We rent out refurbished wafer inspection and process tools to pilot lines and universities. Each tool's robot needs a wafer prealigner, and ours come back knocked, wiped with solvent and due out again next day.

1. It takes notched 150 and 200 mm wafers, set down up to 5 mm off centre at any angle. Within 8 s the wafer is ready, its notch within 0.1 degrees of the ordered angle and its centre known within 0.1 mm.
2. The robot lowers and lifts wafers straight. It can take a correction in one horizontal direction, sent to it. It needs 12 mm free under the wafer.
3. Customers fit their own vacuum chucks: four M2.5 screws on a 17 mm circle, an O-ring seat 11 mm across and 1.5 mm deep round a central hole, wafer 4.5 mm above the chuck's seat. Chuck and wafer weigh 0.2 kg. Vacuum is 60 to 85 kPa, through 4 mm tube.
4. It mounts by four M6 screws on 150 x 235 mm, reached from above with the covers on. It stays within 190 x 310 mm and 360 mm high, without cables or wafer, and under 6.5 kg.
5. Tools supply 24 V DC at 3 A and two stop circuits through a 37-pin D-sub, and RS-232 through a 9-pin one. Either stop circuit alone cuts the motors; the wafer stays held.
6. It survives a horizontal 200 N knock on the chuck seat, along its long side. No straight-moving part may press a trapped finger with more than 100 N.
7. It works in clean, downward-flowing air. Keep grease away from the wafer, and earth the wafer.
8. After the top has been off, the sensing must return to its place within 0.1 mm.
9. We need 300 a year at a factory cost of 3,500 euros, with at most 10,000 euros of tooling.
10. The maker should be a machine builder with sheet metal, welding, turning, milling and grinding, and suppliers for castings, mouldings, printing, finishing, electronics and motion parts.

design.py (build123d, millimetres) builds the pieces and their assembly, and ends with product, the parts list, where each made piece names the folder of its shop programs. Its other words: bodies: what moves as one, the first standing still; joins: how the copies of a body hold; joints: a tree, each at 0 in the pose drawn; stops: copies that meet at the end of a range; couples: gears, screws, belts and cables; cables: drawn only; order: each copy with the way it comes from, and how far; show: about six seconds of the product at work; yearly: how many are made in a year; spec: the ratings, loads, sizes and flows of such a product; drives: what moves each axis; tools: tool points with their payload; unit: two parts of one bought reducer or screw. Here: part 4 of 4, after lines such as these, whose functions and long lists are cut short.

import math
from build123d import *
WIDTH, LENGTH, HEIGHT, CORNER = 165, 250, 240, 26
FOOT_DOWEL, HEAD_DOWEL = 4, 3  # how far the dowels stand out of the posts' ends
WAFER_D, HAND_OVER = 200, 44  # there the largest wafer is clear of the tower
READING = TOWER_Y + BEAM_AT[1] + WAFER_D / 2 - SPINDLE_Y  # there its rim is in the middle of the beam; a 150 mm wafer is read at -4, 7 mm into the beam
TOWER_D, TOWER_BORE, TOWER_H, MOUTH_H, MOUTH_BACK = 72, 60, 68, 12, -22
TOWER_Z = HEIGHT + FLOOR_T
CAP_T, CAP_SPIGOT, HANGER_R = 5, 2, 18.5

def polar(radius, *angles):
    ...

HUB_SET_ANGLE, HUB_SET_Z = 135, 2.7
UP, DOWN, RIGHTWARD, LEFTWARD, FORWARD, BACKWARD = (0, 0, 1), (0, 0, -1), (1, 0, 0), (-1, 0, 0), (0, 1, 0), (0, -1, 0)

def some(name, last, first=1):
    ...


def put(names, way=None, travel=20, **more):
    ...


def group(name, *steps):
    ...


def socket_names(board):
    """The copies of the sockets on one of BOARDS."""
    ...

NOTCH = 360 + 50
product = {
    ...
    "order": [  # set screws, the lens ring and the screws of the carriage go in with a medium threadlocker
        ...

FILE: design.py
        group("rotation",
              put("Spindle plate"), put("Spindle housing", UP), put(some("Housing screw", 4), UP), put("@shaft", UP, 105),
              put("Wave washer", UP, 30), put("Bearing retainer", UP, 30), put(some("Retainer screw", 4), UP), put("Earth brush", RIGHTWARD),
              put(["Motor caps-1", "Motor stator-1", "Motor shaft-1"], UP, 30), put(some("Motor screw", 8, 5), DOWN),
              put("Spindle pulley", DOWN, 45), put("Spindle pulley set screw", (*polar(1, HUB_SET_ANGLE)[0], 0)), put("Motor pulley", DOWN), put("Motor pulley set screw", FORWARD, 10),
              put("Belt", in_place="wound"),  # laid round the large pulley and lifted over the small one's flange, with the motor slid in
              put("Pillar", DOWN), put(["Encoder-1", "Encoder disc-1"], DOWN, 30), put("Disc set screw", (*polar(1, HUB_SET_ANGLE)[0], 0)), put("Pillar screw", DOWN),
              put(["Union rotor-1", "Union body-1"], DOWN), put("Clip-5", BACKWARD), put("Clip screw-5", BACKWARD)),
        put("@rotation", path=[[0, 0, 8], [0, 0, 130]]), put(some("Spindle plate screw", 2), UP),
        put("Flag", path=[[0, 0, 0.5], [0, 3.5, 0], [0, 0, 60]]), put(some("Flag screw", 2), UP),
        # the loop is made up on the bench: its four lines are laid into both guides and clamped at their marks
        group("lower guide", put("Loop guide-1"), put("Loop clamp-1", UP), put(some("Loop clamp screw", 2), UP)),
        group("upper guide", put("Loop guide-2"), put("Loop clamp-2", DOWN), put(some("Loop clamp screw", 4, 3), DOWN), put("Loop bracket", UP), put(some("Upper guide screw", 2), UP)),
        put("@lower guide", path=[[0, 0, 1], [60, 0, 0]]), put(some("Lower guide screw", 2), DOWN), put("@upper guide", RIGHTWARD, 70), put(some("Loop bracket screw", 2), RIGHTWARD),
        group("left post", put("Side post-2"), put("Foot dowel-4", DOWN), put("Clip-2", RIGHTWARD), put("Clip screw-2", RIGHTWARD)),
        group("right post", put("Side post-1"), put("Foot dowel-3", DOWN), put("Clip-3", LEFTWARD), put("Clip screw-3", LEFTWARD)),
        put("@left post", path=[[0, 0, FOOT_DOWEL + 1], [-30, 0, 0]]), put("@right post", path=[[0, 0, FOOT_DOWEL + 1], [30, 0, 0]]), put(some("Post screw", 8, 5), DOWN),
        group("panel",
              put("Connector panel"), put(["Host plug shell-1", "Host plug insert-1", "Host plug pins-1"], BACKWARD), put(["Serial plug shell-1", "Serial plug insert-1", "Serial plug pins-1"], BACKWARD),
              put(some("Jack post", 4), BACKWARD), put(some("Jack nut", 4), FORWARD),
              put(["Vacuum port-1", "Vacuum port collar-1"], BACKWARD), put("Vacuum port nut", FORWARD),
              put(["Earth post-1", "Earth post collar-1", "Earth post knob-1"], BACKWARD), put("Earth nut-1", FORWARD), put("Ring terminal-4", FORWARD), put("Earth nut-2", FORWARD),
              put(some("Blind grommet", 2), BACKWARD)),
        put("@panel", BACKWARD, 30), put(some("Panel screw", 4), BACKWARD),
        group("lamp", put("Lamp board"), put("LED", DOWN), put("Lamp socket", UP)),  # with its lead plugged in
        group("optics", put("Lens barrel"), put("Pinhole", DOWN, 50), put("Lens", DOWN), put("Lens ring", DOWN),
              put("@lamp", UP, 30), put(some("Lamp board screw", 2), UP), put("Tower cap", UP), put(some("Barrel screw", 3), UP)),  # the lead is laid behind the barrel's flat
        group("receiver", put("Sensor board"), put("Line sensor", UP), put(socket_names(3), DOWN)),
        group("floor", put("Tower flange"), put("Window", UP), put(some("Flange dowel", 2), DOWN)),
        group("tower", put("Tower"), put("Tower dowel", DOWN), put("Cap dowel", UP), put("@optics", UP, 70), put(some("Cap screw", 4), UP),
              put("@floor", DOWN), put(some("Tower screw", 4), DOWN), put("@receiver", DOWN), put(some("Sensor board screw", 4), DOWN)),  # and through the flange, to the sensor board
        group("top", put("Top plate"), put("Bezel", UP), put(some("Bezel screw", 4) + some("Bezel middle screw", 2), UP),
              put("@tower", UP, 30), put(some("Flange screw", 2), UP), put(some("Flange screw", 4, 3), DOWN)),
        put("@top", UP, 40), put(some("Top screw", 4), UP),
        put("Hub seal", UP), put("Hub", UP), put("Hub set screw", (*polar(1, HUB_SET_ANGLE)[0], 0)),
        put("Right rear cover", BACKWARD, 140), put("Left rear cover", BACKWARD, 140), put(some("Front cover", 2), FORWARD, 140),
        put(some("Cover screw", 6), BACKWARD), put(some("Cover screw", 10, 7), FORWARD), put(some("Cover screw", 14, 11), RIGHTWARD), put(some("Cover screw", 18, 15), LEFTWARD),
        put(["Warning label-1", "Data plate-1"], RIGHTWARD),
    ],
    "show": [
        {"move": {"slide": HAND_OVER}, "seconds": 1.1},  # out to take a wafer
        {"move": {"slide": READING}, "seconds": 0.8},  # its rim into the beam
        {"move": {"spindle": 360}, "seconds": 2, "steady": True},  # one turn, 540 readings of the rim: the offset, and roughly the notch
        {"move": {"spindle": NOTCH - 3}, "seconds": 0.3},
        {"move": {"spindle": NOTCH + 3}, "seconds": 0.4, "steady": True},  # slowly over the notch, a reading every 0.06 degrees
        {"move": {"spindle": 470}, "seconds": 0.4},  # the notch to the ordered angle
        {"move": {"slide": HAND_OVER + 4}, "seconds": 0.9},  # out again, less the offset along the slot; the host's robot is told the offset across it
        {"move": {"slide": 0}, "seconds": 1.2},
    ],
    "spec": {
        "size": [None, WIDTH, TOWER_Z + TOWER_H + CAP_T], "volts": 24,
        "watts": 72,  # the supply that it asks for; it draws about 16
        "grams": 5500,
        "loads": [{"on": "Hub-1", "newtons": 200, "way": BACKWARD}],  # a knock on the hub, nearly three times the slide's stall
    },
}
